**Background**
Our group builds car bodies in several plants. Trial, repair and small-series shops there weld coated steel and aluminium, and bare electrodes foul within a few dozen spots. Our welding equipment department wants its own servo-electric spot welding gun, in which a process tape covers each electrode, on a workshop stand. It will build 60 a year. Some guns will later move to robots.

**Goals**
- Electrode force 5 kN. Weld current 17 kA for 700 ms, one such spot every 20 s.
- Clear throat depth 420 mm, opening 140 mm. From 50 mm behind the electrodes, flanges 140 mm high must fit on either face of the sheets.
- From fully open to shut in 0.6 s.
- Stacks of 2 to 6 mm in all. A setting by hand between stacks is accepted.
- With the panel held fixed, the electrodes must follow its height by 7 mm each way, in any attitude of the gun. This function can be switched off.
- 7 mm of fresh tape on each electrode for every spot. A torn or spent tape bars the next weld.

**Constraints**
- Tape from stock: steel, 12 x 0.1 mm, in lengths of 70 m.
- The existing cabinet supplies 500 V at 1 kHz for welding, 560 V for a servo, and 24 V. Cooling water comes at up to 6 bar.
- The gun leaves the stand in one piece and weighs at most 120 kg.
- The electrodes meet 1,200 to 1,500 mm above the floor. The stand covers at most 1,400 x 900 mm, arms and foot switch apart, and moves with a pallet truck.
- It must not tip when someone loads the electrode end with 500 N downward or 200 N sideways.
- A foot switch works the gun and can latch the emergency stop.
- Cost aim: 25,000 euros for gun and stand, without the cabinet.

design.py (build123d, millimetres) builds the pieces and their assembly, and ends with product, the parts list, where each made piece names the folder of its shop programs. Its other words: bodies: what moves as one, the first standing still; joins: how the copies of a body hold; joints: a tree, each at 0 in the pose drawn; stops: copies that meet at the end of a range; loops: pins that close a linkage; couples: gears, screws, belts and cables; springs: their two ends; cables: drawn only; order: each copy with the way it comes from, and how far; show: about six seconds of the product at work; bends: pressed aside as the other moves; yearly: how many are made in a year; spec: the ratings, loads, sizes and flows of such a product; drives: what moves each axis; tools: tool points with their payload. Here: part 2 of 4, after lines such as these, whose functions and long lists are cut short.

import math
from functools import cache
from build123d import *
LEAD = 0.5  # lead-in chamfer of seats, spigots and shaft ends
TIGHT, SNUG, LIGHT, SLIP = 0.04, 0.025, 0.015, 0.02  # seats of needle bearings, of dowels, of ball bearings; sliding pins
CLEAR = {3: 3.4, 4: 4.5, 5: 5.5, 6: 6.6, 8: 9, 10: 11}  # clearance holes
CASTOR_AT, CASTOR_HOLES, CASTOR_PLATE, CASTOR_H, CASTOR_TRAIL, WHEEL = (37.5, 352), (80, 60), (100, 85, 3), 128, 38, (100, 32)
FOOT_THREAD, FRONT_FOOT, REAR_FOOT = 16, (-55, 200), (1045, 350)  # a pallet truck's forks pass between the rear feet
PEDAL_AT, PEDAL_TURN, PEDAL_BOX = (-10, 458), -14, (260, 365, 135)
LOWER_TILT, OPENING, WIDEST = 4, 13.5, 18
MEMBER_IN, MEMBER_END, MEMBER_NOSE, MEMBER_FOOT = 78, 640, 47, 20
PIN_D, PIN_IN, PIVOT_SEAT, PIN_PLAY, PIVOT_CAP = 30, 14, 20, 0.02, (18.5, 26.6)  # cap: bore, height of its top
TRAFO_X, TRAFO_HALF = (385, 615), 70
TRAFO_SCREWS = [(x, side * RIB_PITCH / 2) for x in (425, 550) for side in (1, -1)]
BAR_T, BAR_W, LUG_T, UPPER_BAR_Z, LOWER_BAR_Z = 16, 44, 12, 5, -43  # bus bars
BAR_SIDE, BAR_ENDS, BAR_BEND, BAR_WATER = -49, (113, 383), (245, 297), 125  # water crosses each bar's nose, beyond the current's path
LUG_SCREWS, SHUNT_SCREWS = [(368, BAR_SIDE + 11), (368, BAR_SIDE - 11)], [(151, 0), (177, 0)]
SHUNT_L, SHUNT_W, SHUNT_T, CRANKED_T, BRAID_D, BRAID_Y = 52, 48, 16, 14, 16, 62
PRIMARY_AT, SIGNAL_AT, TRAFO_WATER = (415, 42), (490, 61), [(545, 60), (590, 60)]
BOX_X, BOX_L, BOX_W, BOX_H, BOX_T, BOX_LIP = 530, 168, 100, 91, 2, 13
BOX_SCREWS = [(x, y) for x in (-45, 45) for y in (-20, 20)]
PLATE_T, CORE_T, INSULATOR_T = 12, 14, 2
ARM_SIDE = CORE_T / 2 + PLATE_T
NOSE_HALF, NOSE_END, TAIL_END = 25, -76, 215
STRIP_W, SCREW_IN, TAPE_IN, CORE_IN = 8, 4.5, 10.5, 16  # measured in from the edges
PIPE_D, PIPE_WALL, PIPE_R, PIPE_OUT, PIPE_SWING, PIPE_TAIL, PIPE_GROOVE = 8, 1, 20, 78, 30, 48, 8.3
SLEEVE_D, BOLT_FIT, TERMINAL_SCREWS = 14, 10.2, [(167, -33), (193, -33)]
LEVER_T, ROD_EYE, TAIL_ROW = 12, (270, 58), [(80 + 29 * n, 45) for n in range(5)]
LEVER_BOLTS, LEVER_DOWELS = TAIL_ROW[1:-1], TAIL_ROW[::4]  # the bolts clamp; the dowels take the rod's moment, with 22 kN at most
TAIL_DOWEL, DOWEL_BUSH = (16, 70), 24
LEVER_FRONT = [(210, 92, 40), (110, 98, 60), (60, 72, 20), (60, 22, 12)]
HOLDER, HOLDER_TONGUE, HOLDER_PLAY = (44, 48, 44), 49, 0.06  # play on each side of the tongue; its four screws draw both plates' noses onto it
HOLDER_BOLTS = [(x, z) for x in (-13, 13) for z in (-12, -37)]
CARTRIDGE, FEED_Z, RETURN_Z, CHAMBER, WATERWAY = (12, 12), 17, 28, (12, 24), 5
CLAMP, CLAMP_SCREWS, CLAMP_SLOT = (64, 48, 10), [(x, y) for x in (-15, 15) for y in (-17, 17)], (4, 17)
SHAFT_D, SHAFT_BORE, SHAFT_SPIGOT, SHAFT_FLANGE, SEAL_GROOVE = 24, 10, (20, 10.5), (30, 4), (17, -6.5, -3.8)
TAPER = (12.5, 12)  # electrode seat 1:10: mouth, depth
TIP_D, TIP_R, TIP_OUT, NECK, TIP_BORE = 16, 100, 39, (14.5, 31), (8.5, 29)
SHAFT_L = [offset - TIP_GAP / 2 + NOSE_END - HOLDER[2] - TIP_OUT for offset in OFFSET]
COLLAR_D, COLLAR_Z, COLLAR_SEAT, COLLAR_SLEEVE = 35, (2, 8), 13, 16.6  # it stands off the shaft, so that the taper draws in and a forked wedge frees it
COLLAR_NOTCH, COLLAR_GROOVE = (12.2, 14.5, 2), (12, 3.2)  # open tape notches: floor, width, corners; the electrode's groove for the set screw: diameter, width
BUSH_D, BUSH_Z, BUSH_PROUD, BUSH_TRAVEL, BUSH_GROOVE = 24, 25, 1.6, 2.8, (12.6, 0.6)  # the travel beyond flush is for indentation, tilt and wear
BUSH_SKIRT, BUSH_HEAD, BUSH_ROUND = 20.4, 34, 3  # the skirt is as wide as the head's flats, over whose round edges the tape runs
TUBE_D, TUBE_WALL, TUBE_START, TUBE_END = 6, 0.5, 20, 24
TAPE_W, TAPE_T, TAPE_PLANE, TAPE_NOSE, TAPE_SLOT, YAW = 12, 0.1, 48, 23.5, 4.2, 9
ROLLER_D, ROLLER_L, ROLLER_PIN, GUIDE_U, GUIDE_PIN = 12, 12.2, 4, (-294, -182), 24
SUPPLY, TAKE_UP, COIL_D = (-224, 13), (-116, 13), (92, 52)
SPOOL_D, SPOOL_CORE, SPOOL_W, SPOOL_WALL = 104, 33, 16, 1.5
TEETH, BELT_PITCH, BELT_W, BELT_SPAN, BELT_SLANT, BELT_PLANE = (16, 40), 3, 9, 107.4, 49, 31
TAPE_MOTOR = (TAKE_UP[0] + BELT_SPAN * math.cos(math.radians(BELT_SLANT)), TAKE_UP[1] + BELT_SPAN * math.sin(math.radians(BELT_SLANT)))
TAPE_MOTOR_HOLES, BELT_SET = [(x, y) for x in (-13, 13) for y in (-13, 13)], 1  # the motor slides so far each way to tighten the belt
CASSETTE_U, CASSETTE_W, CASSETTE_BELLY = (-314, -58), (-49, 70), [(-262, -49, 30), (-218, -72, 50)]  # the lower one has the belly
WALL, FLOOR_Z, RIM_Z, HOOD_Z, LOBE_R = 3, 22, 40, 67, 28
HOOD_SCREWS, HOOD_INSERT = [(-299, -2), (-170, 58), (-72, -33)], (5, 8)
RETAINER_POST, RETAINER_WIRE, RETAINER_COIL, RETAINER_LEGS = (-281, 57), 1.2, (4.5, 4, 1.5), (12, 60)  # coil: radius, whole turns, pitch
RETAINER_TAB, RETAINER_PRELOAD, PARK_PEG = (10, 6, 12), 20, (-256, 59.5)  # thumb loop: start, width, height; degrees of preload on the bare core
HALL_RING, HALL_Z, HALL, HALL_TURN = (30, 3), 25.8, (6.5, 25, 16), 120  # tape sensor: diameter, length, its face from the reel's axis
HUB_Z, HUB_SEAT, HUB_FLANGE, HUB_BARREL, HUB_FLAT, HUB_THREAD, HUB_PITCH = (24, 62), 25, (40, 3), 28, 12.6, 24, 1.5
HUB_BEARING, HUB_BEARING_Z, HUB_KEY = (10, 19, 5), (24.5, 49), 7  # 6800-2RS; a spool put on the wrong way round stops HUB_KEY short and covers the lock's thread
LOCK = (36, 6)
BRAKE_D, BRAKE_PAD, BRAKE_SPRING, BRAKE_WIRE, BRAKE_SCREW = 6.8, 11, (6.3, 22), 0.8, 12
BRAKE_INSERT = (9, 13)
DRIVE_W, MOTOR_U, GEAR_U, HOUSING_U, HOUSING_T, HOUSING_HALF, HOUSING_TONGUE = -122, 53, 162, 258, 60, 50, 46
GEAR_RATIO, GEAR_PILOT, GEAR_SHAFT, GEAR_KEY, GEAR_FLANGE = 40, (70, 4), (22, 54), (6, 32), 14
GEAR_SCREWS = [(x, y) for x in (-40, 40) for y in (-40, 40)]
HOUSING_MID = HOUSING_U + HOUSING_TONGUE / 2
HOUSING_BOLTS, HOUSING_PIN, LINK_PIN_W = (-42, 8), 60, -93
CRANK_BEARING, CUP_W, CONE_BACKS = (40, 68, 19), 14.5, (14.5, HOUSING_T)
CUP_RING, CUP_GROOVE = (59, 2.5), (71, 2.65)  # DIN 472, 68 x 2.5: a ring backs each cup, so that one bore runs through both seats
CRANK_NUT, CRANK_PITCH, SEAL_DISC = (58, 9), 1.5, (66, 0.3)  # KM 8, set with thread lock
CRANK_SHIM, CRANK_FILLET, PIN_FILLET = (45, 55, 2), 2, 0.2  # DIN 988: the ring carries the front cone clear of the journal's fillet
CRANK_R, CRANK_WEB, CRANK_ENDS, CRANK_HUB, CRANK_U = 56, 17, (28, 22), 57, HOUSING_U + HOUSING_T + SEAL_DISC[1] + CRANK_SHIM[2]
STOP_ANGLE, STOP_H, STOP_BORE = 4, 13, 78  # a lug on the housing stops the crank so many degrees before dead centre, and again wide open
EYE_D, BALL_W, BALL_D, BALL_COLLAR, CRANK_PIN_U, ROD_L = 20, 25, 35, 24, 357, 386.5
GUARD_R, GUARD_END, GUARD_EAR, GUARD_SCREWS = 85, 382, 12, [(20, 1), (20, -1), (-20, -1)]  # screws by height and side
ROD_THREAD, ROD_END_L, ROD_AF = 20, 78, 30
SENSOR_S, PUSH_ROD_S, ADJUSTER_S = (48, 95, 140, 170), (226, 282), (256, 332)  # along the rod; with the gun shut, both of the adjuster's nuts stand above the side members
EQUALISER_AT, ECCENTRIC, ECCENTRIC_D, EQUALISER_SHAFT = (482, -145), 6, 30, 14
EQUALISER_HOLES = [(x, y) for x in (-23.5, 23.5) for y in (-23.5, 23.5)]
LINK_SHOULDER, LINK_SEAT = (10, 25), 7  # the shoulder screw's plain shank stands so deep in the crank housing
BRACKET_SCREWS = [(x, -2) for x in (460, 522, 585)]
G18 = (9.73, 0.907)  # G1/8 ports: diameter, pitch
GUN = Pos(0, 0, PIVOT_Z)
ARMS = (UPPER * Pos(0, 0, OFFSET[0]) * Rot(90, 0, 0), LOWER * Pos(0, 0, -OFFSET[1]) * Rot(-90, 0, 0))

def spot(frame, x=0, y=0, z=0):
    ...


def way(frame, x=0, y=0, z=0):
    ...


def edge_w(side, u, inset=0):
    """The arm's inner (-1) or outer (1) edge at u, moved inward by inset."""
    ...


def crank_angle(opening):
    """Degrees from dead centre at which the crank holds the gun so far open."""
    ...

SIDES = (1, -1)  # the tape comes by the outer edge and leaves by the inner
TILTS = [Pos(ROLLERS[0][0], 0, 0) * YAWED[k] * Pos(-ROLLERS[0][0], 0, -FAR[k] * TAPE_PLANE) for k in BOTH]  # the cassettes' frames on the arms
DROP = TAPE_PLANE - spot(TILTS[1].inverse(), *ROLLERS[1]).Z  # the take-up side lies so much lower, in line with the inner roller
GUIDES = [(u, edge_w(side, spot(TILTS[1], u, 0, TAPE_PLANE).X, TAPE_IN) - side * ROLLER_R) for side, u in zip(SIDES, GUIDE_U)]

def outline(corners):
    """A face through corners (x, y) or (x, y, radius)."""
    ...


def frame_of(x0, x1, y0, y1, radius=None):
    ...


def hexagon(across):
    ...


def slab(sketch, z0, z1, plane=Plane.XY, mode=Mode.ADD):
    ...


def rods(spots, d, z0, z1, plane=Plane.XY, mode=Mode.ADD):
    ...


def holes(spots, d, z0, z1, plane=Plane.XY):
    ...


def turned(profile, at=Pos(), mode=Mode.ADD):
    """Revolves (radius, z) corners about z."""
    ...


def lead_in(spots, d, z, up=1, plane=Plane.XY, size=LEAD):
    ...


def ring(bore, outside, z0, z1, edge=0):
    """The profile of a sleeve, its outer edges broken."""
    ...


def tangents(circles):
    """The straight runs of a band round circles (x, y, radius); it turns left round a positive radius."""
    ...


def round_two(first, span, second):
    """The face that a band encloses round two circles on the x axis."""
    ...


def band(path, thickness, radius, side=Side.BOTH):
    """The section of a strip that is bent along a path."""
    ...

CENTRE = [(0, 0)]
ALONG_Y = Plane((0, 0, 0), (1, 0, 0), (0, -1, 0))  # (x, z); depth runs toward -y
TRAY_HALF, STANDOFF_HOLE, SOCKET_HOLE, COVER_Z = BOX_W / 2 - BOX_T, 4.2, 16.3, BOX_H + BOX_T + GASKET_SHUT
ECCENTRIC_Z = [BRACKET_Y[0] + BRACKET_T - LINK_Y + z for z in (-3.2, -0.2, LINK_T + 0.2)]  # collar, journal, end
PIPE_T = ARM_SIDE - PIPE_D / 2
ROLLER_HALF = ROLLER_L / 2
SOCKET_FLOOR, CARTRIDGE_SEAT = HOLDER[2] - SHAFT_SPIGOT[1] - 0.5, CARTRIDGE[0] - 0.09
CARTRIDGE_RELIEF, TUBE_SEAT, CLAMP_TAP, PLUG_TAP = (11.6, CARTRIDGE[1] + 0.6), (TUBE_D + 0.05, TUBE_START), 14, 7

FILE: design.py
def make_electrode_holder():
    x, y, top = HOLDER[0] / 2, HOLDER[1] / 2, HOLDER[2]
    with BuildPart() as holder:
        slab(frame_of(-x, x, -y, y), 0, top)
        slab(frame_of(-x, x, HOLDER_PLAY - CORE_T / 2, CORE_T / 2 - HOLDER_PLAY), -HOLDER_TONGUE, 0)
        holes(HOLDER_BOLTS, CLEAR[6], -y, y, ALONG_Y)
        holes(CLAMP_SCREWS, 5, top - CLAMP_TAP, top)
        holes(CENTRE, SHAFT_SPIGOT[0], SOCKET_FLOOR, top)
        lead_in(CENTRE, SHAFT_SPIGOT[0], top, size=1)
        holes(CENTRE, CHAMBER[0], CHAMBER[1], top)
        holes(CENTRE, *TUBE_SEAT, top)
        holes(CENTRE, WATERWAY + 0.2, FEED_Z - 3, top)
        for side, z in ((1, FEED_Z), (-1, RETURN_Z)):  # in by the inner tube, back round it
            holes([(0, side * PIPE_T)], CARTRIDGE_SEAT, 0, CARTRIDGE[1])
            holes([(0, side * PIPE_T)], CARTRIDGE_RELIEF[0], 0, CARTRIDGE_RELIEF[1])
            holes([(0, side * PIPE_T)], PIPE_D - 2 * PIPE_WALL, 0, z)
            holes([(0, z)], WATERWAY, 0, -side * y, ALONG_Y)
            holes([(0, z)], 6, -side * (y - PLUG_TAP), -side * y, ALONG_Y)
    return holder.part


CLAMP_BORE, CLAMP_RECESS = SHAFT_D + 0.2, (SHAFT_FLANGE[0] + 0.4, SHAFT_FLANGE[1] - 0.2)


def make_clamp_plate():
    x, y, top = CLAMP[0] / 2, CLAMP[1] / 2, CLAMP[2]
    with BuildPart() as plate:
        slab(frame_of(-x, x, -y, y, 6), 0, top)
        holes(CENTRE, CLAMP_BORE, 0, top)
        holes(CENTRE, CLAMP_RECESS[0], 0, CLAMP_RECESS[1])
        holes(CLAMP_SCREWS, CLEAR[5], 0, top)
        with BuildSketch():  # tape slots
            with GridLocations(HOLDER[0] + CLAMP_SLOT[0], 0, 2, 1):
                SlotOverall(CLAMP_SLOT[1], CLAMP_SLOT[0], rotation=90)
        extrude(amount=top, mode=Mode.SUBTRACT)
    return plate.part


def shaft_outside(k):
    spigot, flange, r, end = SHAFT_SPIGOT[0] / 2 - 0.03, SHAFT_FLANGE[0] / 2, SHAFT_D / 2, SHAFT_L[k]
    return [(spigot - LEAD, -SHAFT_SPIGOT[1]), (spigot, LEAD - SHAFT_SPIGOT[1]), (spigot, 0), (flange, 0), (flange, SHAFT_FLANGE[1]), (r, SHAFT_FLANGE[1]), (r, end - 20), (r - 1.5, end)]


def shaft_seat(k):
    return [(TAPER[0] / 2, SHAFT_L[k]), (TAPER[0] / 2 - TAPER[1] / 20, SHAFT_L[k] - TAPER[1]), (SHAFT_BORE / 2, SHAFT_L[k] - TAPER[1])]


def make_electrode_shaft(k):
    with BuildPart() as shaft:  # aged CuCr1Zr bar (CW106C, ISO 5182 class 2), cut like copper
        turned([(SHAFT_BORE / 2, -SHAFT_SPIGOT[1])] + shaft_outside(k) + shaft_seat(k))
        turned(ring(SEAL_GROOVE[0], SHAFT_D, *SEAL_GROOVE[1:]), mode=Mode.SUBTRACT)
    return shaft.part


def make_upper_shaft():
    return make_electrode_shaft(0)


def make_lower_shaft():
    return make_electrode_shaft(1)


TIP_SAG, TIP_SHANK = TIP_R - math.sqrt(TIP_R**2 - TIP_D**2 / 4), TAPER[1] - 1.5
COLLAR_TOP, COLLAR_MID = BUSH_Z - BUSH_TRAVEL, sum(COLLAR_Z) / 2  # the collar's sleeve stops on a shoulder of the electrode
TIP_SIDE = [(TAPER[0] / 2 - TIP_SHANK / 20 + 0.01, -TIP_SHANK), (TAPER[0] / 2 + 0.035, 0.5), (COLLAR_SEAT / 2, 1.2), (COLLAR_SEAT / 2, COLLAR_TOP), (NECK[0] / 2, COLLAR_TOP), (NECK[0] / 2, NECK[1]), (TIP_D / 2, NECK[1])]
TIP_GROOVE = (COLLAR_GROOVE[0], COLLAR_MID - COLLAR_GROOVE[1] / 2, COLLAR_MID + COLLAR_GROOVE[1] / 2)


def make_electrode():
    with BuildPart() as electrode:  # aged CuCr1 bar (CW105C, ISO 5182 class 2), cut like copper
        with BuildSketch(Plane.XZ):
            with BuildLine():
                Polyline((0, TIP_OUT), (0, -TIP_SHANK), *TIP_SIDE, (TIP_D / 2, TIP_OUT - TIP_SAG))
                RadiusArc((TIP_D / 2, TIP_OUT - TIP_SAG), (0, TIP_OUT), -TIP_R)
            make_face()
        revolve(axis=Axis.Z)
        holes(CENTRE, TIP_BORE[0], -TIP_SHANK, TIP_BORE[1])
        turned(ring(TIP_GROOVE[0], TIP_D, *TIP_GROOVE[1:]), mode=Mode.SUBTRACT)
    return electrode.part


COLLAR_SIDE = [(COLLAR_D / 2, COLLAR_Z[0]), (COLLAR_D / 2, COLLAR_Z[1]), (COLLAR_SLEEVE / 2, COLLAR_Z[1]), (COLLAR_SLEEVE / 2, COLLAR_TOP)]
COLLAR_BORE = COLLAR_SEAT + 0.05


def collar_notch(side):
    floor, width, radius = COLLAR_NOTCH
    return frame_of(side * floor, side * COLLAR_D, -width / 2, width / 2, radius)


def make_tape_collar():
    """A slack tape lifts out of the notches sideways, and one set screw frees collar, spring and bush from a worn electrode."""
    with BuildPart() as collar:
        turned([(COLLAR_BORE / 2, COLLAR_Z[0]), *COLLAR_SIDE, (COLLAR_BORE / 2, COLLAR_TOP)])
        for side in (-1, 1):
            slab(collar_notch(side), *COLLAR_Z, mode=Mode.SUBTRACT)
        holes([(0, COLLAR_MID)], 3, 0, -COLLAR_D / 2, ALONG_Y)
    return collar.part


SPRING_TUBE, SPRING_Z = (BUSH_SKIRT, 1.7), (COLLAR_Z[1], BUSH_Z + 0.5)  # 0.5 of preload lifts the tape with 70 N


def make_elastomer_spring():
    with BuildPart() as spring:
        turned(ring(SPRING_TUBE[0] - 2 * SPRING_TUBE[1], SPRING_TUBE[0], *SPRING_Z))
    return spring.part


BUSH_TOP = TIP_OUT + BUSH_PROUD
BUSH_FLOOR = BUSH_TOP - BUSH_GROOVE[1]
BUSH_SIDE = [(BUSH_SKIRT / 2, BUSH_Z), (BUSH_SKIRT / 2, BUSH_HEAD), (BUSH_D / 2, BUSH_HEAD), (BUSH_D / 2, BUSH_TOP - 1.5), (BUSH_D / 2 - 1.5, BUSH_TOP)]
BUSH_BORE = [(TIP_D / 2 + 0.05, BUSH_TOP), (TIP_D / 2 + 0.05, NECK[1]), (NECK[0] / 2 + 0.05, NECK[1]), (NECK[0] / 2 + 0.05, BUSH_Z)]


def make_guide_bush():
    """Stainless steel conducts a fortieth as well as the electrode, and the spring presses it on with 0.3 kN only."""
    with BuildPart() as bush:
        turned(BUSH_SIDE + BUSH_BORE)
        slab(frame_of(-BUSH_D, BUSH_D, -BUSH_GROOVE[0] / 2, BUSH_GROOVE[0] / 2), BUSH_FLOOR, BUSH_TOP, mode=Mode.SUBTRACT)
        for side in (-1, 1):
            flat, land = side * BUSH_SKIRT / 2, side * (BUSH_SKIRT / 2 - BUSH_ROUND)
            with BuildSketch(ALONG_Y):
                with BuildLine():
                    Polyline((land, BUSH_FLOOR), (land, BUSH_TOP), (2 * flat, BUSH_TOP), (2 * flat, BUSH_HEAD), (flat, BUSH_HEAD), (flat, BUSH_FLOOR - BUSH_ROUND))
                    RadiusArc((flat, BUSH_FLOOR - BUSH_ROUND), (land, BUSH_FLOOR), -side * BUSH_ROUND)
                make_face()
            extrude(amount=BUSH_D, both=True, mode=Mode.SUBTRACT)
    return bush.part


def tube_length(k):
    return HOLDER[2] - TUBE_START + SHAFT_L[k] + TUBE_END


def make_inner_tube(k):
    with BuildPart() as tube:
        turned(ring(TUBE_D - 2 * TUBE_WALL, TUBE_D, 0, tube_length(k)))
    return tube.part


def make_upper_inner_tube():
    return make_inner_tube(0)


def make_lower_inner_tube():
    return make_inner_tube(1)


# Gun drive
LEVER_IN = ARM_SIDE + INSULATOR_T
LEVER_OUT = LEVER_IN + LEVER_T


def make_drive_lever():
    (u, w), low = ROD_EYE, LEVER_FRONT[-1][1]
    with BuildPart() as lever:
        slab(outline(LEVER_FRONT + [(u + 30, low, 30), (u + 30, w + 30, 30)]), -LEVER_T / 2, LEVER_T / 2)
        holes(LEVER_BOLTS, BOLT_FIT, -LEVER_T, LEVER_T)
        holes(LEVER_DOWELS, TAIL_DOWEL[0] + SLIP, -LEVER_T, LEVER_T)
        holes([ROD_EYE], EYE_D, -LEVER_T, LEVER_T)
    return lever.part


def make_drive_cheek():
    low, rear, top = LEVER_FRONT[-1][1], HOUSING_U + HOUSING_TONGUE, DRIVE_W + HOUSING_HALF + 8
    with BuildPart() as cheek:
        slab(outline(LEVER_FRONT + [(TAIL_END + 12, low, 20), (HOUSING_U, top, 10), (rear, top, 10), (rear, HOUSING_PIN + 28, 24)]), -LEVER_T / 2, LEVER_T / 2)
        holes(LEVER_BOLTS + [(HOUSING_MID, w) for w in HOUSING_BOLTS], BOLT_FIT, -LEVER_T, LEVER_T)
        holes(LEVER_DOWELS, TAIL_DOWEL[0] + SLIP, -LEVER_T, LEVER_T)
        holes([(HOUSING_MID, HOUSING_PIN)], EYE_D, -LEVER_T, LEVER_T)
    return cheek.part


HOUSING_EYE, LINK_TAP, GUARD_TAP, GUARD_SCREW_Z, GEAR_TAP = EYE_D - 0.06, LINK_SEAT + 17, 13, HOUSING_T - GUARD_EAR, 20
CUP_SEAT, CUP_BACKS = CRANK_BEARING[1] - TIGHT, (CONE_BACKS[0] + CRANK_BEARING[2], CONE_BACKS[1] - CRANK_BEARING[2])
CRANK_STOPS = (STOP_ANGLE, crank_angle(WIDEST))
CUP_GROOVES = (CUP_BACKS[0] + CUP_RING[1] - CUP_GROOVE[1], CUP_BACKS[1] - CUP_RING[1])


def crank_web():
    return round_two(CRANK_ENDS[0], CRANK_R, CRANK_ENDS[1])


def make_crank_housing():
    """z along the crank, x up; its tongue stands between the drive cheeks."""
    half, foot, mid, top = HOUSING_HALF, DRIVE_W - HOUSING_PIN - 24, HOUSING_TONGUE / 2, HOUSING_T + STOP_H
    side = [(foot, LEVER_IN), (-half, LEVER_IN, 8.5), (-half, half, 9), (half, half, 9)]
    with BuildPart() as housing:
        slab(outline([(c[0], -c[1], *c[2:]) for c in side] + side[::-1]), 0, HOUSING_TONGUE)
        slab(frame_of(-half, half, -half, half, 9), HOUSING_TONGUE, top)
        for swept in (frame_of(-half, half, -half, 0), *(Rot(0, 0, -angle) * crank_web() for angle in CRANK_STOPS)):  # what is left is the stop lug
            slab(swept, HOUSING_T, top, mode=Mode.SUBTRACT)
        holes(CENTRE, STOP_BORE, HOUSING_T, top)
        holes(CENTRE, CUP_SEAT, 0, HOUSING_T)
        for z in CUP_GROOVES:
            holes(CENTRE, CUP_GROOVE[0], z, z + CUP_GROOVE[1])
        lead_in(CENTRE, CRANK_BEARING[1], HOUSING_T)
        holes(CENTRE, GEAR_PILOT[0], 0, GEAR_PILOT[1] + 0.5)
        lead_in(CENTRE, GEAR_PILOT[0], 0, -1)
        lead_in(CENTRE, CRANK_BEARING[1], GEAR_PILOT[1] + 0.5, -1)
        holes(GEAR_SCREWS, 8, 0, GEAR_TAP)
        holes([(DRIVE_W - w, mid) for w in HOUSING_BOLTS], BOLT_FIT, -half, half, ALONG_Y)
        holes([(DRIVE_W - HOUSING_PIN, mid)], HOUSING_EYE, -half, half, ALONG_Y)
        holes([(DRIVE_W - LINK_PIN_W, mid)], 8, -half, LINK_TAP - half, ALONG_Y)
        holes([(DRIVE_W - LINK_PIN_W, mid)], LINK_SHOULDER[0], -half, LINK_SEAT - half, ALONG_Y)
        for x, face in GUARD_SCREWS:
            holes([(x, GUARD_SCREW_Z)], 5, -face * half, -face * (half - GUARD_TAP), ALONG_Y)
    return housing.part


CRANK_JOURNAL, CRANK_BORE, CRANK_KEYWAY = CRANK_BEARING[0] + LIGHT, GEAR_SHAFT[0] + 0.05, GEAR_SHAFT[0] / 2 + 2.8  # the gear's shaft gives torque only
CRANK_RELIEF = (37.7, 8.5 - CRANK_HUB, 12 - CRANK_HUB)
CRANK_SIDE = [(CRANK_BEARING[0] / 2 - 1, -CRANK_HUB), (CRANK_BEARING[0] / 2, 1 - CRANK_HUB), (CRANK_BEARING[0] / 2, CRANK_RELIEF[1]), (CRANK_JOURNAL / 2, CRANK_RELIEF[1]), (CRANK_JOURNAL / 2, 0, CRANK_FILLET), (CRANK_SHIM[1] / 2, 0)]
PIN_SHOULDER, EYE_PIN = CRANK_PIN_U - CRANK_U - BALL_W / 2, EYE_D - 0.03
CIRCLIP_GROOVE = (19, 1.3)  # DIN 471, 20 x 1.2
CRANK_PIN_CLIP, LEVER_PIN_CLIP = PIN_SHOULDER + BALL_W + 0.1, 2 * LEVER_OUT + 0.3
CRANK_TOP = CRANK_PIN_CLIP + 4


def make_crank():
    """Journal, web and pin are one piece, filleted at each shoulder. The nut on the journal's end sets both bearings to a light preload."""
    pin, r = Pos(CRANK_R, 0, 0), EYE_PIN / 2
    with BuildPart() as crank:
        slab(crank_web(), 0, CRANK_WEB)
        turned([(0, -CRANK_HUB), *CRANK_SIDE, (0, CRANK_WEB)])
        turned(ring(CRANK_RELIEF[0], CRANK_SHIM[1], *CRANK_RELIEF[1:]), mode=Mode.SUBTRACT)
        turned([(0, 0), (BALL_D / 2, CRANK_WEB), (BALL_COLLAR / 2, CRANK_WEB, CRANK_FILLET), (BALL_COLLAR / 2, PIN_SHOULDER), (r, PIN_SHOULDER, PIN_FILLET), (r, CRANK_TOP - LEAD), (r - LEAD, CRANK_TOP), (0, CRANK_TOP)], pin)
        turned(ring(CIRCLIP_GROOVE[0], EYE_D + 2, CRANK_PIN_CLIP, CRANK_PIN_CLIP + CIRCLIP_GROOVE[1]), pin, Mode.SUBTRACT)
        holes(CENTRE, CRANK_BORE, -CRANK_HUB, CRANK_WEB)
        slab(frame_of(0, CRANK_KEYWAY, -GEAR_KEY[0] / 2, GEAR_KEY[0] / 2), -CRANK_HUB, CRANK_WEB, mode=Mode.SUBTRACT)  # keyway 6, DIN 6885
    return crank.part


def make_crank_guard():
    """A cup round the crank's sweep, open at the top for the rod. It comes off downward."""
    half, face, end, r = HOUSING_HALF, HOUSING_T, GUARD_END - HOUSING_U, GUARD_R
    with BuildPart() as guard:
        slab(outline([(half, half + WALL), (-r - WALL, half + WALL, 40), (-r - WALL, -r - WALL, r - 10), (half, -r - WALL)]), face - WALL, end + WALL)
        fillet(guard.edges().group_by(Axis.Z)[-1].filter_by(lambda edge: edge.center().X < half - 1), 6)
        for x, side in GUARD_SCREWS:
            slab(frame_of(x - GUARD_EAR, x + GUARD_EAR, side * half, side * (half + WALL)), GUARD_SCREW_Z - 8, face)
            holes([(x, GUARD_SCREW_Z)], CLEAR[5], -side * half, -side * (half + WALL), ALONG_Y)
        with BuildPart(mode=Mode.SUBTRACT) as room:
            slab(outline([(2 * half, half), (-r, half, 40 - WALL), (-r, -r, r - 10 - WALL), (2 * half, -r)]), face, end)
            fillet(room.edges().group_by(Axis.Z)[-1].filter_by(lambda edge: edge.center().X < 2 * half - 1), 6 - WALL)
        slab(frame_of(-half - 0.5, 2 * half, -half, half), 0, face, mode=Mode.SUBTRACT)
    return guard.part


LEVER_PIN_SIDE = [(20, -8), (22, -6), (22, 0), (EYE_PIN / 2, 0), (EYE_PIN / 2, LEVER_PIN_CLIP + 3.5), (EYE_D / 2 - LEAD, LEVER_PIN_CLIP + 4)]


def make_lever_pin():
    with BuildPart() as pin:
        turned([(0, LEVER_PIN_SIDE[0][1]), *LEVER_PIN_SIDE, (0, LEVER_PIN_SIDE[-1][1])])
        turned(ring(CIRCLIP_GROOVE[0], EYE_D + 2, LEVER_PIN_CLIP, LEVER_PIN_CLIP + CIRCLIP_GROOVE[1]), mode=Mode.SUBTRACT)
    return pin.part


BALL_SPACER_L = LEVER_IN - BALL_W / 2 - 0.05


def make_ball_spacer():
    with BuildPart() as spacer:
        turned(ring(EYE_D + 0.1, BALL_COLLAR, 0, BALL_SPACER_L, 0.3))
    return spacer.part


PUSH_ROD_BODY, PUSH_ROD_L = (s - SENSOR_S[2] for s in PUSH_ROD_S)
PUSH_ROD_TAP, PUSH_ROD_RELIEF = 38, (16.4, PUSH_ROD_BODY, PUSH_ROD_BODY + 5)
PUSH_ROD_STUD = [(ROD_THREAD / 2, PUSH_ROD_BODY), (ROD_THREAD / 2, PUSH_ROD_L - 1.5), (ROD_THREAD / 2 - 1.5, PUSH_ROD_L)]


def make_push_rod():
    """It is screwed tight on the force sensor, and lifts the adjuster out of the console."""
    with BuildPart() as rod:
        slab(hexagon(ROD_AF), 0, PUSH_ROD_BODY)
        turned([(0, PUSH_ROD_BODY), *PUSH_ROD_STUD, (0, PUSH_ROD_L)])
        turned(ring(PUSH_ROD_RELIEF[0], ROD_AF, *PUSH_ROD_RELIEF[1:]), mode=Mode.SUBTRACT)
        holes(CENTRE, ROD_THREAD, 0, PUSH_ROD_TAP)
    return rod.part


ADJUSTER_L, ADJUSTER_TAPS, ADJUSTER_BORE = ADJUSTER_S[1] - ADJUSTER_S[0], (40, 34), 17.5


def make_thickness_adjuster():
    """A differential screw: M20 x 2.5 below and M20 x 1.5 above change the rod by 1 mm a turn, and the gap by 1.6, four turns each way.

    It is drawn as set for two sheets of 1 mm. From there the servo alone gives full force on stacks of 1.3 to 3 mm, and at its peak to 5 mm.
    """
    with BuildPart() as sleeve:
        slab(hexagon(ROD_AF), 0, ADJUSTER_L)
        holes(CENTRE, ADJUSTER_BORE, 0, ADJUSTER_L)
        holes(CENTRE, ROD_THREAD, 0, ADJUSTER_TAPS[0])
        holes(CENTRE, ROD_THREAD, ADJUSTER_L - ADJUSTER_TAPS[1], ADJUSTER_L)
    return sleeve.part


# Tape cassettes, drawn for the lower arm
FAR_PLATE, DEEPEST = Plane(TILTS[1].inverse() * Pos(0, 0, ARM_SIDE)), -20  # the face that the cassette lies on
BRAKE_W = [SUPPLY[1] + HUB_SEAT / 2 + gone for gone in (0, BRAKE_PAD, BRAKE_PAD + BRAKE_SPRING[1] + BRAKE_SCREW)]
BRAKE_MOUTH = CASSETTE_W[1]
HALL_AT = Pos(*SUPPLY, HALL_Z) * Rot(0, 0, HALL_TURN) * Rot(0, 90, 0)  # z runs from the hub out through the wall


def retainer_heading(coil):
    """Degrees at which the retainer's long leg lies on a coil of that diameter."""
    start, end, _ = tangents([(*RETAINER_POST, RETAINER_COIL[0]), (*SUPPLY, -(coil + RETAINER_WIRE) / 2)])[0]
    return math.degrees(math.atan2(end.Y - start.Y, end.X - start.X))


RETAINER_WRAP = 360 * RETAINER_COIL[1] + 270 + retainer_heading(COIL_D[0])
RETAINER_FREE = retainer_heading(COIL_D[0]) - retainer_heading(SPOOL_CORE) + RETAINER_PRELOAD  # degrees by which it is wound up on a full coil
RETAINER_Z = TAPE_PLANE - RETAINER_COIL[2] * RETAINER_WRAP / 360


def beyond_plate(lift=0):
    slab(frame_of(-400, 100, -150, 150), lift, 150, FAR_PLATE, Mode.INTERSECT)


def tape_gates():
    """Where the tape passes the front wall."""
    for side, drop in zip(SIDES, (0, DROP)):
        w = edge_w(side, CASSETTE_U[0], TAPE_IN)
        slab(frame_of(CASSETTE_U[0] - 1, CASSETTE_U[0] + 12, w - 2.5, w + 2.5), min(RIM_Z, TAPE_PLANE - drop - TAPE_W / 2 - 1), TAPE_PLANE - drop + TAPE_W / 2 + 1, mode=Mode.SUBTRACT)


def cassette_shape(k, inset=0, lobe=True):
    (front, rear), (inner, outer) = CASSETTE_U, CASSETTE_W
    with BuildSketch() as shape:
        add(outline([(front, inner, 11), *CASSETTE_BELLY * k, (rear, CASSETTE_BELLY[1][1] if k else inner, 14), (rear, outer, 30), (front, outer, 50)]))
        if lobe:
            with Locations(Location(TAPE_MOTOR, BELT_SLANT)):
                Circle(LOBE_R)
                Rectangle(70, 2 * LOBE_R, align=(Align.MAX, Align.CENTER))
        if inset:
            offset(amount=-inset)
    return shape.sketch


def make_cassette(k):
    brake, motor = [(SUPPLY[0], BELT_PLANE)], [(TAPE_MOTOR[0] + x, TAPE_MOTOR[1] + y) for x, y in TAPE_MOTOR_HOLES]
    wire, leg, anchor = RETAINER_WIRE, RETAINER_POST[0] + RETAINER_COIL[0], RETAINER_POST[1] - RETAINER_LEGS[0]
    with BuildPart() as cassette:
        slab(cassette_shape(k, lobe=False), DEEPEST, RIM_Z)
        slab(cassette_shape(k), ARM_SIDE - DROP, RIM_Z)
        with BuildPart(mode=Mode.SUBTRACT):
            slab(cassette_shape(k, WALL, False), DEEPEST, RIM_Z)
            slab(cassette_shape(k, WALL), FLOOR_Z - DROP, RIM_Z)
            beyond_plate(WALL)
        for reel, guide, drop in zip((SUPPLY, TAKE_UP), GUIDES, (0, DROP)):
            rods([reel], 24, DEEPEST, FLOOR_Z - drop)
            holes([reel], AXLE_BORE, DEEPEST, FLOOR_Z)
            rods([guide], 11, DEEPEST, TAPE_PLANE - drop - ROLLER_HALF - 0.2)
            holes([guide], ROLLER_PIN + 0.1, TAPE_PLANE - drop + ROLLER_HALF - GUIDE_PIN + 0.2, HOOD_Z)
        rods(HOOD_SCREWS, 9, DEEPEST, HOOD_Z - WALL)
        holes(HOOD_SCREWS, HOOD_INSERT[0], HOOD_Z - WALL - HOOD_INSERT[1] - 1, HOOD_Z)
        rods([RETAINER_POST], 11, DEEPEST, RETAINER_Z - wire / 2 - 0.02)
        rods([RETAINER_POST], 2 * RETAINER_COIL[0] - wire - 1, DEEPEST, TAPE_PLANE + 6)
        slab(frame_of(leg - 3, leg + 3, anchor - 2, anchor + 5), DEEPEST, RETAINER_Z + 2)  # its slot takes the short leg
        slab(frame_of(leg - wire / 2 - 0.05, leg + wire / 2 + 0.05, anchor - 0.5, anchor + 5), RETAINER_Z - wire / 2, RETAINER_Z + 2, mode=Mode.SUBTRACT)
        turned([(0, DEEPEST), (3, DEEPEST), (3, TAPE_PLANE - 5), (1.5, TAPE_PLANE - 2), (1.5, TAPE_PLANE + 1.5), (0.5, TAPE_PLANE + 3), (0, TAPE_PLANE + 3)], Pos(*PARK_PEG))  # behind this peg the retainer is parked, clear of the spool
        rods(CENTRE, HALL[0] + 4, HALL[2] + 1, HALL[2] + HALL[1] + 20, Plane(HALL_AT))
        slab(frame_of(0, HALL_Z - DEEPEST, -2, 2), HALL[2] + 1, HALL[2] + HALL[1], Plane(HALL_AT))
        slab(frame_of(SUPPLY[0] - 8, SUPPLY[0] + 8, BRAKE_W[0] + 3, BRAKE_MOUTH), DEEPEST, RIM_Z - HUB_FLANGE[1] - 1)  # brake guide
        slab(frame_of(SUPPLY[0] - 8, SUPPLY[0] + 8, BRAKE_MOUTH - 22, BRAKE_MOUTH), DEEPEST, RIM_Z - 1)
        for d, depth in ((BRAKE_D, BRAKE_MOUTH - BRAKE_W[0]), (8.4, BRAKE_INSERT[1] + 4), BRAKE_INSERT):
            holes(brake, d, -BRAKE_MOUTH, depth - BRAKE_MOUTH, ALONG_Y)
        holes(CENTRE, HALL[0] + 0.2, HALL[2], 90, Plane(HALL_AT))
        with BuildSketch(Plane.XY.offset(ARM_SIDE - DROP)):
            for spots, d in (([TAPE_MOTOR], 12.3), (motor, CLEAR[3])):
                with Locations(*spots):
                    SlotCenterToCenter(2 * BELT_SET, d, BELT_SLANT)
        extrude(amount=WALL, mode=Mode.SUBTRACT)
        tape_gates()
        beyond_plate()
    return cassette.part


def make_hood(k):
    with BuildPart() as hood:
        slab(cassette_shape(k, lobe=False), RIM_Z, HOOD_Z)
        fillet(hood.faces().sort_by(Axis.Z)[-1].edges(), 7)
        slab(cassette_shape(k), RIM_Z, RIM_Z + WALL)
        with BuildPart(mode=Mode.SUBTRACT) as room:
            slab(cassette_shape(k, WALL, False), RIM_Z, HOOD_Z - WALL)
            fillet(room.faces().sort_by(Axis.Z)[-1].edges(), 7 - WALL)
        holes(HOOD_SCREWS, CLEAR[4], HOOD_Z - WALL, HOOD_Z)
        tape_gates()
        with BuildSketch(Plane.XY.offset(HOOD_Z)):  # a sight slot over each coil
            with Locations(*[(u, w - 32) for u, w in (SUPPLY, TAKE_UP)]):
                SlotOverall(30, 7, rotation=90)
        extrude(amount=-WALL, mode=Mode.SUBTRACT)
    return hood.part


def mirrored(piece):
    with BuildPart() as other:
        add(piece)
        mirror(about=Plane.XY, mode=Mode.REPLACE)
    return other.part


def make_upper_cassette():
    return mirrored(make_cassette(0))


def make_lower_cassette():
    return make_cassette(1)


def make_upper_hood():
    return mirrored(make_hood(0))


def make_lower_hood():
    return make_hood(1)


AXLE_END = HUB_BEARING_Z[1] + HUB_BEARING[2] + 0.1
AXLE_SIDE = [(9, FLOOR_Z), (9, HUB_Z[0] - 0.7), (6.2, HUB_Z[0] - 0.7), (6.2, HUB_BEARING_Z[0]), (HUB_BEARING[0] / 2, HUB_BEARING_Z[0]), (HUB_BEARING[0] / 2, AXLE_END - LEAD), (HUB_BEARING[0] / 2 - LEAD, AXLE_END)]
AXLE_BORE = 6.2


def make_reel_axle():
    with BuildPart() as axle:
        turned([(AXLE_BORE / 2, FLOOR_Z), *AXLE_SIDE, (AXLE_BORE / 2, AXLE_END)])
    return axle.part


SPOOL_Z = (TAPE_PLANE - SPOOL_W / 2, TAPE_PLANE + SPOOL_W / 2)
HUB_RELIEF = (22, SPOOL_Z[1] - 3, SPOOL_Z[1] - 0.2)
HUB_SIDE = [(HUB_SEAT / 2 - LEAD, HUB_Z[0]), (HUB_SEAT / 2, HUB_Z[0] + LEAD), (HUB_SEAT / 2, SPOOL_Z[0] - HUB_FLANGE[1]), (HUB_FLANGE[0] / 2, SPOOL_Z[0] - HUB_FLANGE[1]), (HUB_FLANGE[0] / 2, SPOOL_Z[0]), (HUB_BARREL / 2, SPOOL_Z[0]), (HUB_BARREL / 2, HUB_RELIEF[1]), (HUB_THREAD / 2, HUB_RELIEF[1]), (HUB_THREAD / 2, HUB_Z[1] - 0.8), (HUB_THREAD / 2 - 0.8, HUB_Z[1])]
HUB_NEST, HUB_STEP = (HUB_BEARING[1] - LIGHT) / 2, HUB_BEARING_Z[0] + HUB_BEARING[2]
HUB_BORE = [(HUB_NEST + 0.3, HUB_Z[1]), (HUB_NEST, HUB_Z[1] - 0.3), (HUB_NEST, HUB_BEARING_Z[1]), (8.5, HUB_BEARING_Z[1]), (8.5, HUB_STEP), (HUB_NEST, HUB_STEP), (HUB_NEST, HUB_Z[0] + 0.3), (HUB_NEST + 0.3, HUB_Z[0])]


def make_reel_hub():
    with BuildPart() as hub:
        turned(HUB_SIDE + HUB_BORE)
        turned(ring(HUB_RELIEF[0], HUB_BARREL + 2, *HUB_RELIEF[1:]), mode=Mode.SUBTRACT)
        slab(frame_of(HUB_FLAT, HUB_BARREL, -HUB_BARREL, HUB_BARREL), SPOOL_Z[0] + HUB_KEY, HUB_Z[1], mode=Mode.SUBTRACT)  # drives the spool
    return hub.part


def make_tape_spool():
    z0, z1 = SPOOL_Z
    with BuildPart() as spool:
        turned(ring(HUB_BARREL + 0.4, SPOOL_D, z0, z1))
        turned(ring(SPOOL_CORE, SPOOL_D + 2, z0 + SPOOL_WALL, z1 - SPOOL_WALL), mode=Mode.SUBTRACT)
        slab(frame_of(HUB_FLAT + 0.2, HUB_BARREL / 2 + 0.3, -6.5, 6.5), z0 + HUB_KEY + 0.5, z1)
        slab(frame_of(-SPOOL_CORE, 0, -0.4, 0.4), z0 + SPOOL_WALL, z1 - SPOOL_WALL, mode=Mode.SUBTRACT)  # takes the tape's end
        with Locations((0, 0, TAPE_PLANE)):
            with PolarLocations(35, 6):
                Cylinder(11, SPOOL_W, mode=Mode.SUBTRACT)
    return spool.part


def make_reel_lock():
    with BuildPart() as nut:  # knurled
        turned(ring(HUB_THREAD, LOCK[0], 0, LOCK[1], LEAD))
    return nut.part


def make_brake_pad():
    with BuildPart() as pad:
        turned(ring(0, BRAKE_D - 0.4, 0, BRAKE_PAD, LEAD))
    return pad.part


def make_brake_spring():
    with BuildPart() as spring:
        turned(ring(BRAKE_SPRING[0] - 2 * BRAKE_WIRE, BRAKE_SPRING[0], 0, BRAKE_SPRING[1]))
    return spring.part

def make_tape_retainer():
    """A torsion spring whose long leg follows the supply coil down to the core, with 2 to 0.7 N. A thumb on its loop swings it out and over the peg."""
    (r, _, pitch), (short, long), (start, width, high) = RETAINER_COIL, RETAINER_LEGS, RETAINER_TAB
    rise, heading, half = pitch * RETAINER_WRAP / 360, Rot(0, 0, RETAINER_WRAP + 90), RETAINER_WIRE / 2 + 0.02
    loop = [spot(heading, x, -r, rise + z) for x, z in ((-0.3, 0), (start, 0), (start, high), (start + width, high), (start + width, 0), (long, 0))]
    with BuildPart() as spring:
        with BuildSketch(Plane((r, -short, 0), z_dir=(0, 1, 0))):
            Circle(RETAINER_WIRE / 2)
        extrude(amount=short + 0.3)
        turned(ring(2 * (r - half), 2 * (r + half), -half, rise + half))  # the coils
        with BuildLine() as leg:
            FilletPolyline(*loop, radius=2 * RETAINER_WIRE)
        with BuildSketch(Plane(loop[0], z_dir=way(heading, 1))):
            Circle(RETAINER_WIRE / 2)
        sweep(path=leg.wire())
    return spring.part


def make_mirrored_retainer():
    return mirrored(make_tape_retainer())


# Bought parts
def make_screw(d, length, head, key, sunk):
    """head: (radius, z) corners above the seat."""
    tip = min(0.12 * d, 0.6)
    with BuildPart() as screw:
        turned([(0, -length), (d / 2 - tip, -length), (d / 2, tip - length), (d / 2, 0), *head, (0, head[-1][1])])
        slab(hexagon(key), head[-1][1] - sunk, head[-1][1], mode=Mode.SUBTRACT)
    return screw.part


@cache
def make_cap_screw(d, length):  # ISO 4762
    head, key = {3: (5.5, 2.5), 5: (8.5, 4), 6: (10, 5), 8: (13, 6), 10: (16, 8)}[d]
    return make_screw(d, length, [(head / 2, 0), (head / 2, 0.9 * d), (0.45 * head, d)], key, 0.55 * d)


@cache
def make_button_screw(d, length):  # ISO 7380
    head, key = {3: (5.7, 2), 4: (7.6, 2.5), 5: (9.5, 3), 6: (10.5, 4), 8: (14, 5), 10: (17.5, 6)}[d]
    return make_screw(d, length, [(head / 2, 0), (head / 2, 0.08 * d), (0.43 * head, 0.27 * d), (0.6 * key, 0.55 * d)], key, 0.35 * d)


def make_link_screw():
    with BuildPart() as screw:  # ISO 7379
        r, top = LINK_SHOULDER[0] / 2 - 0.01, LINK_SHOULDER[1]
        turned([(0, -13), (3.4, -13), (4, -12.4), (4, 0), (r, 0), (r, top), (8, top), (8, top + 6.4), (7.4, top + 7), (0, top + 7)])
        slab(hexagon(5), top + 3, top + 7, mode=Mode.SUBTRACT)
    return screw.part


@cache
def make_set_screw(d, length):  # ISO 4026
    tip = min(0.12 * d, 0.6)
    with BuildPart() as screw:
        turned([(0, -length), (d / 2 - tip, -length), (d / 2, tip - length), (d / 2, 0), (0, 0)])
        slab(hexagon(d / 2), -0.4 * d, 0, mode=Mode.SUBTRACT)
    return screw.part


@cache
def make_nut(d, across, height):
    corner, edge = across / math.sqrt(3), 0.062 * across
    with BuildPart() as nut:
        turned([(d / 2, 0), (across / 2, 0), (corner + 0.01, edge), (corner + 0.01, height - edge), (across / 2, height), (d / 2, height)])
        slab(hexagon(across + 0.01), 0, height, mode=Mode.INTERSECT)
    return nut.part


@cache
def make_lock_nut(d, across, height, top):  # ISO 7040
    with BuildPart() as nut:
        add(make_nut(d, across, height))
        turned([(d / 2, height), (0.47 * across, height), (0.4 * across, top), (d / 2, top)])
    return nut.part


def make_clinch_nut():
    with BuildPart() as nut:
        turned(ring(3, STANDOFF_HOLE, -0.9, 0))
        turned(ring(3, 6.3, 0, 1.5))
    return nut.part


def make_guide_pin():
    with BuildPart() as pin:  # ISO 2341
        turned([(0, -GUIDE_PIN), (ROLLER_PIN / 2 - 0.5, -GUIDE_PIN), (ROLLER_PIN / 2, 0.8 - GUIDE_PIN), (ROLLER_PIN / 2, 0), (3, 0), (3, 0.6), (2.6, 1), (0, 1)])
    return pin.part


@cache
def make_ring(bore, outside, length, edge=0):
    """Washers, bushes, dowels, bearings and coils."""
    with BuildPart() as part:
        turned(ring(bore, outside, 0, length, edge))
    return part.part


@cache
def make_insert(outside, length):
    with BuildPart() as insert:  # heat-set, brass
        turned(ring(outside - 1, outside, -length, 0))
    return insert.part


def make_o_ring():
    with BuildPart() as seal:
        Torus(SEAL_GROOVE[0] / 2 + 1, 1)
    return seal.part


def make_circlip():
    with BuildPart() as clip:
        rods([(0.7, 0)], 23.2, 0, 1.2)
        holes(CENTRE, CIRCLIP_GROOVE[0], 0, 1.2)
        slab(frame_of(-13, 0, -1, 1), 0, 1.2, mode=Mode.SUBTRACT)
    return clip.part


@cache
def make_needle_bearing(bore, outside, width):
    with BuildPart() as bearing:
        turned([(bore / 2 + 0.5, 0), (outside / 2, 0, 0.8), (outside / 2, width, 0.8), (bore / 2 + 0.5, width), (bore / 2 + 0.5, width - 1), (outside / 2 - 1, width - 1), (outside / 2 - 1, width - 2), (bore / 2 + 0.01, width - 2), (bore / 2 + 0.01, 2), (outside / 2 - 1, 2), (outside / 2 - 1, 1), (bore / 2 + 0.5, 1)])
    return bearing.part


CUP_SLOPE = math.tan(math.radians(13.9))


def make_bearing_cup():
    """Its back lies on z = 0."""
    r = CRANK_BEARING[1] / 2
    with BuildPart() as cup:
        turned([(28.2, 0), (r, 0, 1), (r, CUP_W), (28.2 + CUP_SLOPE * CUP_W, CUP_W)])
    return cup.part


def make_cup_ring():
    bore, t = CUP_RING
    with BuildPart() as clip:
        rods(CENTRE, CUP_GROOVE[0], -t, 0)
        holes([(-1, 0)], bore + 2, -t, 0)
        slab(frame_of(-CUP_GROOVE[0], 0, -7, 7), -t, 0, mode=Mode.SUBTRACT)
    return clip.part


def make_bearing_cone():
    r, back = CRANK_BEARING[0] / 2, CRANK_BEARING[2]
    with BuildPart() as cone:  # with its rollers and cage
        turned([(r, 0), (24, 0), (24, 1.2), *[(28.17 + CUP_SLOPE * z, z) for z in (1.2, 16.5)], (27, 16.5), (27, back), (r, back, 1)])
    return cone.part


def make_seal_disc():
    """It is clamped behind the cone, and its rim runs on the cup's face."""
    (d, t), rim = SEAL_DISC, CUP_W - CRANK_BEARING[2] + 0.02
    with BuildPart() as disc:
        turned([(CRANK_BEARING[0] / 2 + 0.05, 0), (d / 2 - t, 0), (d / 2 - t, rim), (d / 2, rim), (d / 2, t), (CRANK_BEARING[0] / 2 + 0.05, t)])
    return disc.part


def make_crank_nut():
    d, height = CRANK_NUT
    with BuildPart() as nut:
        turned([(CRANK_BEARING[0] / 2, 0), (d / 2, 0), (d / 2, height - 2.3), (25, height), (CRANK_BEARING[0] / 2, height)])
        with PolarLocations(d / 2, 4):
            Box(5, 6, 2 * height, mode=Mode.SUBTRACT)
    return nut.part


def make_pivot_cap():
    d, top = PIVOT_CAP[0] + 0.4, PIVOT_CAP[1]  # it is soft, and grips by its oversize
    with BuildPart() as cap:
        turned([(0, top), (d / 2, top), (d / 2, PIVOT_SEAT + 2), (d / 2 - 0.8, PIVOT_SEAT + 2), (d / 2 - 0.8, top - 0.7), (0, top - 0.7)])
    return cap.part


def make_castor_plate():
    length, width, t = CASTOR_PLATE
    with BuildPart() as plate:
        slab(frame_of(-length / 2, length / 2, -width / 2, width / 2, 7), -t, 0)
        turned([(0, -t), (23, -t), (29, -7.5), (6, -7.5), (6, -15.7), (9, -15.7), (6, -18.5), (0, -18.5)])  # upper race and king pin
        holes([(i * CASTOR_HOLES[0] / 2, j * CASTOR_HOLES[1] / 2) for i in (-1, 1) for j in (-1, 1)], CLEAR[8], -t, 0)
    return plate.part


def make_castor_fork():
    axle = (CASTOR_TRAIL, WHEEL[0] / 2 - CASTOR_H)
    with BuildPart() as fork:
        slab(outline([(-28, -13), (-26, -30), (axle[0] - 6, axle[1] - 18, 9), (axle[0] + 18, axle[1] - 4, 9), (28, -24), (28, -13)]), -24.5, 24.5, ALONG_Y)
        slab(frame_of(-60, 100, -22, 22), -CASTOR_H, -15.5, mode=Mode.SUBTRACT)
        turned([(0, -7.7), (29, -7.7), (32, -13), (0, -13)])
        holes(CENTRE, 12.2, -16, 0)
        rods([axle], 10, -31, 31, ALONG_Y)
        for side in (-1, 1):
            slab(Pos(*axle) * hexagon(16), side * 24.5, side * 31, ALONG_Y)
    return fork.part


def make_castor_wheel():
    r, half = WHEEL[0] / 2, WHEEL[1] / 2
    side = [(5.1, 21.8), (11, 21.8), (11, 7), (33, 7), (36, half), (r, half, 5)]
    with BuildPart() as wheel:
        turned([(c[0], -c[1], *c[2:]) for c in side] + side[::-1])
    return wheel.part


def make_levelling_foot(height, pad):
    r = FOOT_THREAD / 2
    with BuildPart() as foot:
        turned([(0, 0), (pad / 2, 0), (pad / 2, 5, 2), (17, 12), (14, 20), (r, 22), (r, height - 1), (r - 1, height), (0, height)])
        slab(hexagon(22), 22, 34)
    return foot.part


def make_foot_switch_hood():
    deep, wide, high = PEDAL_BOX
    with BuildPart() as hood:
        slab(outline([(0, 0), (deep, 0), (deep, high - 12, 12), (12, high), (0, high - 40, 30)]), -wide, 0, ALONG_Y)
        slab(outline([(-1, 4), (deep - 3, 4), (deep - 3, high - 15, 9), (-1, high - 2.5)]), 3 - wide, -3, ALONG_Y, Mode.SUBTRACT)
        rods([(wide / 2, 30)], 18, deep, deep + 20, Plane.YZ)  # cable gland
    return hood.part


def make_foot_switch_pedals():
    deep, wide, _ = PEDAL_BOX
    with BuildPart() as pedals:
        slab(frame_of(deep - 70, deep - 3, 20, wide - 20, 6), 4, 62)
        for k in range(3):
            middle = wide / 2 + (k - 1) * 112
            slab(outline([(18, 16, 5), (deep - 60, 20), (deep - 60, 56), (18, 36, 8)]), -middle - 40, -middle + 40, ALONG_Y)
    return pedals.part


def make_transformer():
    (x0, x1), half = TRAFO_X, TRAFO_HALF
    with BuildPart() as unit:
        slab(frame_of(-MEMBER_IN, MEMBER_IN, -half, half, 8), x0, x1, Plane.YZ)
        for end in (-1, 1):
            holes(TRAFO_SCREWS, 8, end * MEMBER_IN, end * (MEMBER_IN - 20), ALONG_Y)
        holes([(BOX_X + x, y) for x, y in BOX_SCREWS], 5, half - 12, half)
        holes(BRACKET_SCREWS, 6, -half, 16 - half)
        holes(TRAFO_WATER, G18[0], -half, 12 - half)
        rods([PRIMARY_AT], 34, -half - 14, -half)
        rods([SIGNAL_AT], 12, half, half + 12)
    return unit.part


LUG_Z = (UPPER_BAR_Z - LUG_T, LOWER_BAR_Z + BAR_T)


def make_transformer_lug():
    with BuildPart() as lug:
        slab(frame_of(TRAFO_X[0] - 34, TRAFO_X[0], BAR_SIDE - BAR_W / 2, BAR_SIDE + BAR_W / 2), 0, LUG_T)
        holes(LUG_SCREWS, 8, 0, LUG_T)
    return lug.part


SHUNT_X, SHUNT_U = ((a[0] + b[0]) / 2 for a, b in (SHUNT_SCREWS, TERMINAL_SCREWS))
CRANKED_PATH = [(BRAID_Y, -170), (BRAID_Y, -189), (ARM_SIDE + CRANKED_T / 2, -225), (ARM_SIDE + CRANKED_T / 2, -262)]


def make_shunt_lug():
    """The pressure-welded end of a laminated shunt."""
    with BuildPart() as lug:
        slab(frame_of(-SHUNT_L / 2, SHUNT_L / 2, -SHUNT_W / 2, SHUNT_W / 2), 0, SHUNT_T)
        holes([(x - SHUNT_X, y) for x, y in SHUNT_SCREWS], CLEAR[8], 0, SHUNT_T)
    return lug.part


def make_cranked_lug():
    """It leads the lower shunt round the gear."""
    with BuildPart() as lug:
        slab(band(CRANKED_PATH, CRANKED_T, 20), SHUNT_X - SHUNT_L / 2, SHUNT_X + SHUNT_L / 2, Plane.YZ)
        holes(TERMINAL_SCREWS, CLEAR[8], ARM_SIDE, ARM_SIDE + CRANKED_T, Plane(GUN.inverse() * ARMS[1]))
    return lug.part


SERVO_PLUGS, SERVO_PLUG_D, SERVO_PLUG_Y = (82, 122), (17, 22), 70  # resolver, power


def chamfered_square(size, corner):
    half = size / 2
    return outline([(i * a, j * b) for i, j, order in ((1, 1, 1), (-1, 1, -1), (-1, -1, 1), (1, -1, -1)) for a, b in [(half, half - corner), (half - corner, half)][::order]])


def make_servo_housing():
    with BuildPart() as housing:
        slab(chamfered_square(96, 10), MOTOR_U, GEAR_U)
        rods(CENTRE, 62, MOTOR_U - 44, MOTOR_U)
        holes(GEAR_SCREWS, 14, MOTOR_U, GEAR_U)  # fluted corners let a driver pass
        for u, d in zip(SERVO_PLUGS, SERVO_PLUG_D):  # angled sockets
            rods([(0, u)], 24, 48, SERVO_PLUG_Y + 12, ALONG_Y)
            rods([(-SERVO_PLUG_Y, u)], d, -26, 0, Plane.YZ)
        turned([(0, MOTOR_U - 41), (28, MOTOR_U - 41), (28, MOTOR_U), (7.55, MOTOR_U), (7.55, MOTOR_U + 12), (43, MOTOR_U + 12), (43, GEAR_U - 12), (7.55, GEAR_U - 12), (7.55, GEAR_U), (0, GEAR_U)], mode=Mode.SUBTRACT)
    return housing.part


def make_servo_stator():
    a, b = MOTOR_U + 14, GEAR_U - 14
    with BuildPart() as stator:
        turned([(28, a), (40, a), (40, a + 12), (43, a + 12), (43, b - 12), (40, b - 12), (40, b), (28, b), (28, b - 12), (25, b - 12), (25, a + 12), (28, a + 12)])
    return stator.part


def make_servo_rotor():
    with BuildPart() as rotor:
        rods(CENTRE, 15, MOTOR_U - 39, GEAR_U + 16)
        rods(CENTRE, 49, MOTOR_U + 26, GEAR_U - 26)
        rods(CENTRE, 48, MOTOR_U - 23, MOTOR_U - 20)  # brake disc
    return rotor.part


def make_gear_housing():
    with BuildPart() as housing:
        slab(chamfered_square(96, 10), GEAR_U, GEAR_U + 16)
        rods(CENTRE, 90, GEAR_U, HOUSING_U)
        slab(frame_of(-HOUSING_HALF, HOUSING_HALF, -HOUSING_HALF, HOUSING_HALF, 9), HOUSING_U - GEAR_FLANGE, HOUSING_U)
        rods(CENTRE, GEAR_PILOT[0] - 0.03, HOUSING_U, HOUSING_U + GEAR_PILOT[1])
        holes(CENTRE, 40, GEAR_U, GEAR_U + 22)
        holes(CENTRE, 74, GEAR_U + 22, HOUSING_U - 26)
        holes(CENTRE, 30.1, GEAR_U, HOUSING_U + GEAR_PILOT[1])
        holes(CENTRE, 40, HOUSING_U, HOUSING_U + GEAR_PILOT[1])
        holes(GEAR_SCREWS, 14, GEAR_U, GEAR_U + 16)
        holes(GEAR_SCREWS, CLEAR[8], HOUSING_U - GEAR_FLANGE, HOUSING_U)
    return housing.part


def make_gear_sun():
    with BuildPart() as sun:
        turned([(0, GEAR_U + 16), (7.5, GEAR_U + 16), (7.5, GEAR_U + 2), (15, GEAR_U + 2), (15, GEAR_U + 20), (7, GEAR_U + 20), (7, GEAR_U + 56), (0, GEAR_U + 56)])
    return sun.part


def make_gear_carrier():
    end = HOUSING_U + GEAR_SHAFT[1]
    with BuildPart() as carrier:
        rods(CENTRE, 70, GEAR_U + 58, HOUSING_U - 26.2)
        with Locations((0, 0, GEAR_U + 42)):
            with PolarLocations(22, 3):
                Cylinder(14.7, 32)  # planets
        rods(CENTRE, 30, GEAR_U + 58, HOUSING_U + GEAR_PILOT[1])
        rods(CENTRE, 38, HOUSING_U + 0.1, HOUSING_U + GEAR_PILOT[1])  # the output bearing locates it
        turned(ring(0, GEAR_SHAFT[0] - 0.01, HOUSING_U, end - 0.3, LEAD))
        slab(frame_of(0, GEAR_SHAFT[0] / 2 + 2.5, 0.01 - GEAR_KEY[0] / 2, GEAR_KEY[0] / 2 - 0.01), end - 8 - GEAR_KEY[1], end - 8)
    return carrier.part


def make_rod_end():
    """ISO 12240-4, M20 x 1.5: the ball's bore along y, the stud toward -z."""
    with BuildPart() as body:
        rods(CENTRE, 50, -9, 9, ALONG_Y)
        fillet(body.edges().filter_by(GeomType.CIRCLE), 2.5)
        turned([(0, -21), (11.6, -21), (11.2, -26.5), (ROD_THREAD / 2, -31), (ROD_THREAD / 2, 1.5 - ROD_END_L), (ROD_THREAD / 2 - 1, -ROD_END_L), (0, -ROD_END_L)])
        Sphere(BALL_D / 2 + 0.03, mode=Mode.SUBTRACT)
    return body.part


def make_rod_end_ball():
    with BuildPart() as ball:
        Sphere(BALL_D / 2)
        Box(BALL_D + 1, BALL_D + 1, BALL_W, mode=Mode.INTERSECT)
        holes(CENTRE, EYE_D, -BALL_W, BALL_W)
        for side in (-1, 1):
            lead_in(CENTRE, EYE_D, side * BALL_W / 2, side, size=0.3)
    return ball.part


def make_force_sensor():
    a, b, c, d = SENSOR_S
    with BuildPart() as sensor:
        turned([(0, a + 36), (ROD_THREAD / 2, a + 36), (ROD_THREAD / 2, a), (15, a), (15, b), (23, b + 3), (23, c - 3), (15, c), (ROD_THREAD / 2, c), (ROD_THREAD / 2, d - 1.5), (ROD_THREAD / 2 - 1.5, d), (0, d)])
        rods([(0, (b + c) / 2)], 10, -32, -20, Plane.YZ)  # cable outlet
    return sensor.part


def make_equaliser_motor():
    with BuildPart() as motor:
        slab(frame_of(-30, 30, -30, 30, 4), -12, 0)
        rods(CENTRE, 58, -60, 0)
        slab(chamfered_square(60, 7), -140, -60)
        rods(CENTRE, 52, -160, -140)
        rods(CENTRE, 40, 0, 3)
        holes(CENTRE, 17.1, -40, 3)
        holes(EQUALISER_HOLES, 5, -12, 0)
    return motor.part


def make_equaliser_shaft():
    z0, _, z2 = ECCENTRIC_Z
    with BuildPart() as shaft:
        rods(CENTRE, 17, -39.9, z0)
        turned(ring(0, EQUALISER_SHAFT - 0.01, 0, z2 - 0.3, LEAD))
        slab(frame_of(-2.49, 2.49, -9, 0), z0 + 1, z2 - 2)
        holes(CENTRE, 5, z2 - 14, z2)
    return shaft.part


def make_tape_gearbox():
    with BuildPart() as gearbox:
        slab(frame_of(-20, 20, -20, 20, 4), -40, 0)
        rods(CENTRE, 12, 0, 2)
        holes(CENTRE, 6.1, -30, 2)
        holes(TAPE_MOTOR_HOLES, 3, -8, 0)
    return gearbox.part


def make_tape_motor():
    with BuildPart() as motor:
        turned([(0, 20), (20, 20), (20, 104, 2), (14, 104), (14, 114, 2), (5, 114), (5, 120), (0, 120)], Pos(0, 0, -20) * Rot(0, 90, 0))
    return motor.part


def make_tape_motor_shaft():
    with BuildPart() as shaft:
        turned(ring(0, 6, -29.9, 18, 0.4))
        slab(frame_of(2.5, 3, -3, 3), 6, 18, mode=Mode.SUBTRACT)
    return shaft.part


def pulley_r(k):
    return TEETH[k] * BELT_PITCH / (2 * math.pi) - 0.38


def make_pulley(k, bore):
    r, half = pulley_r(k), BELT_W / 2 + 0.5
    with BuildPart() as pulley:
        turned([(bore / 2, -half - 1), (r + 2.5, -half - 1), (r + 2.5, -half), (r, -half), (r, half), (r + 2.5, half), (r + 2.5, half + 1), (bore / 2, half + 1)])
        holes(CENTRE, 3, 0, r, Plane.YZ)
    return pulley.part


def make_tape_belt():
    with BuildPart() as belt:
        for grow, mode in ((1.2, Mode.ADD), (0.01, Mode.SUBTRACT)):
            slab(round_two(pulley_r(0) + grow, BELT_SPAN, pulley_r(1) + grow), -BELT_W / 2, BELT_W / 2, mode=mode)
    return belt.part
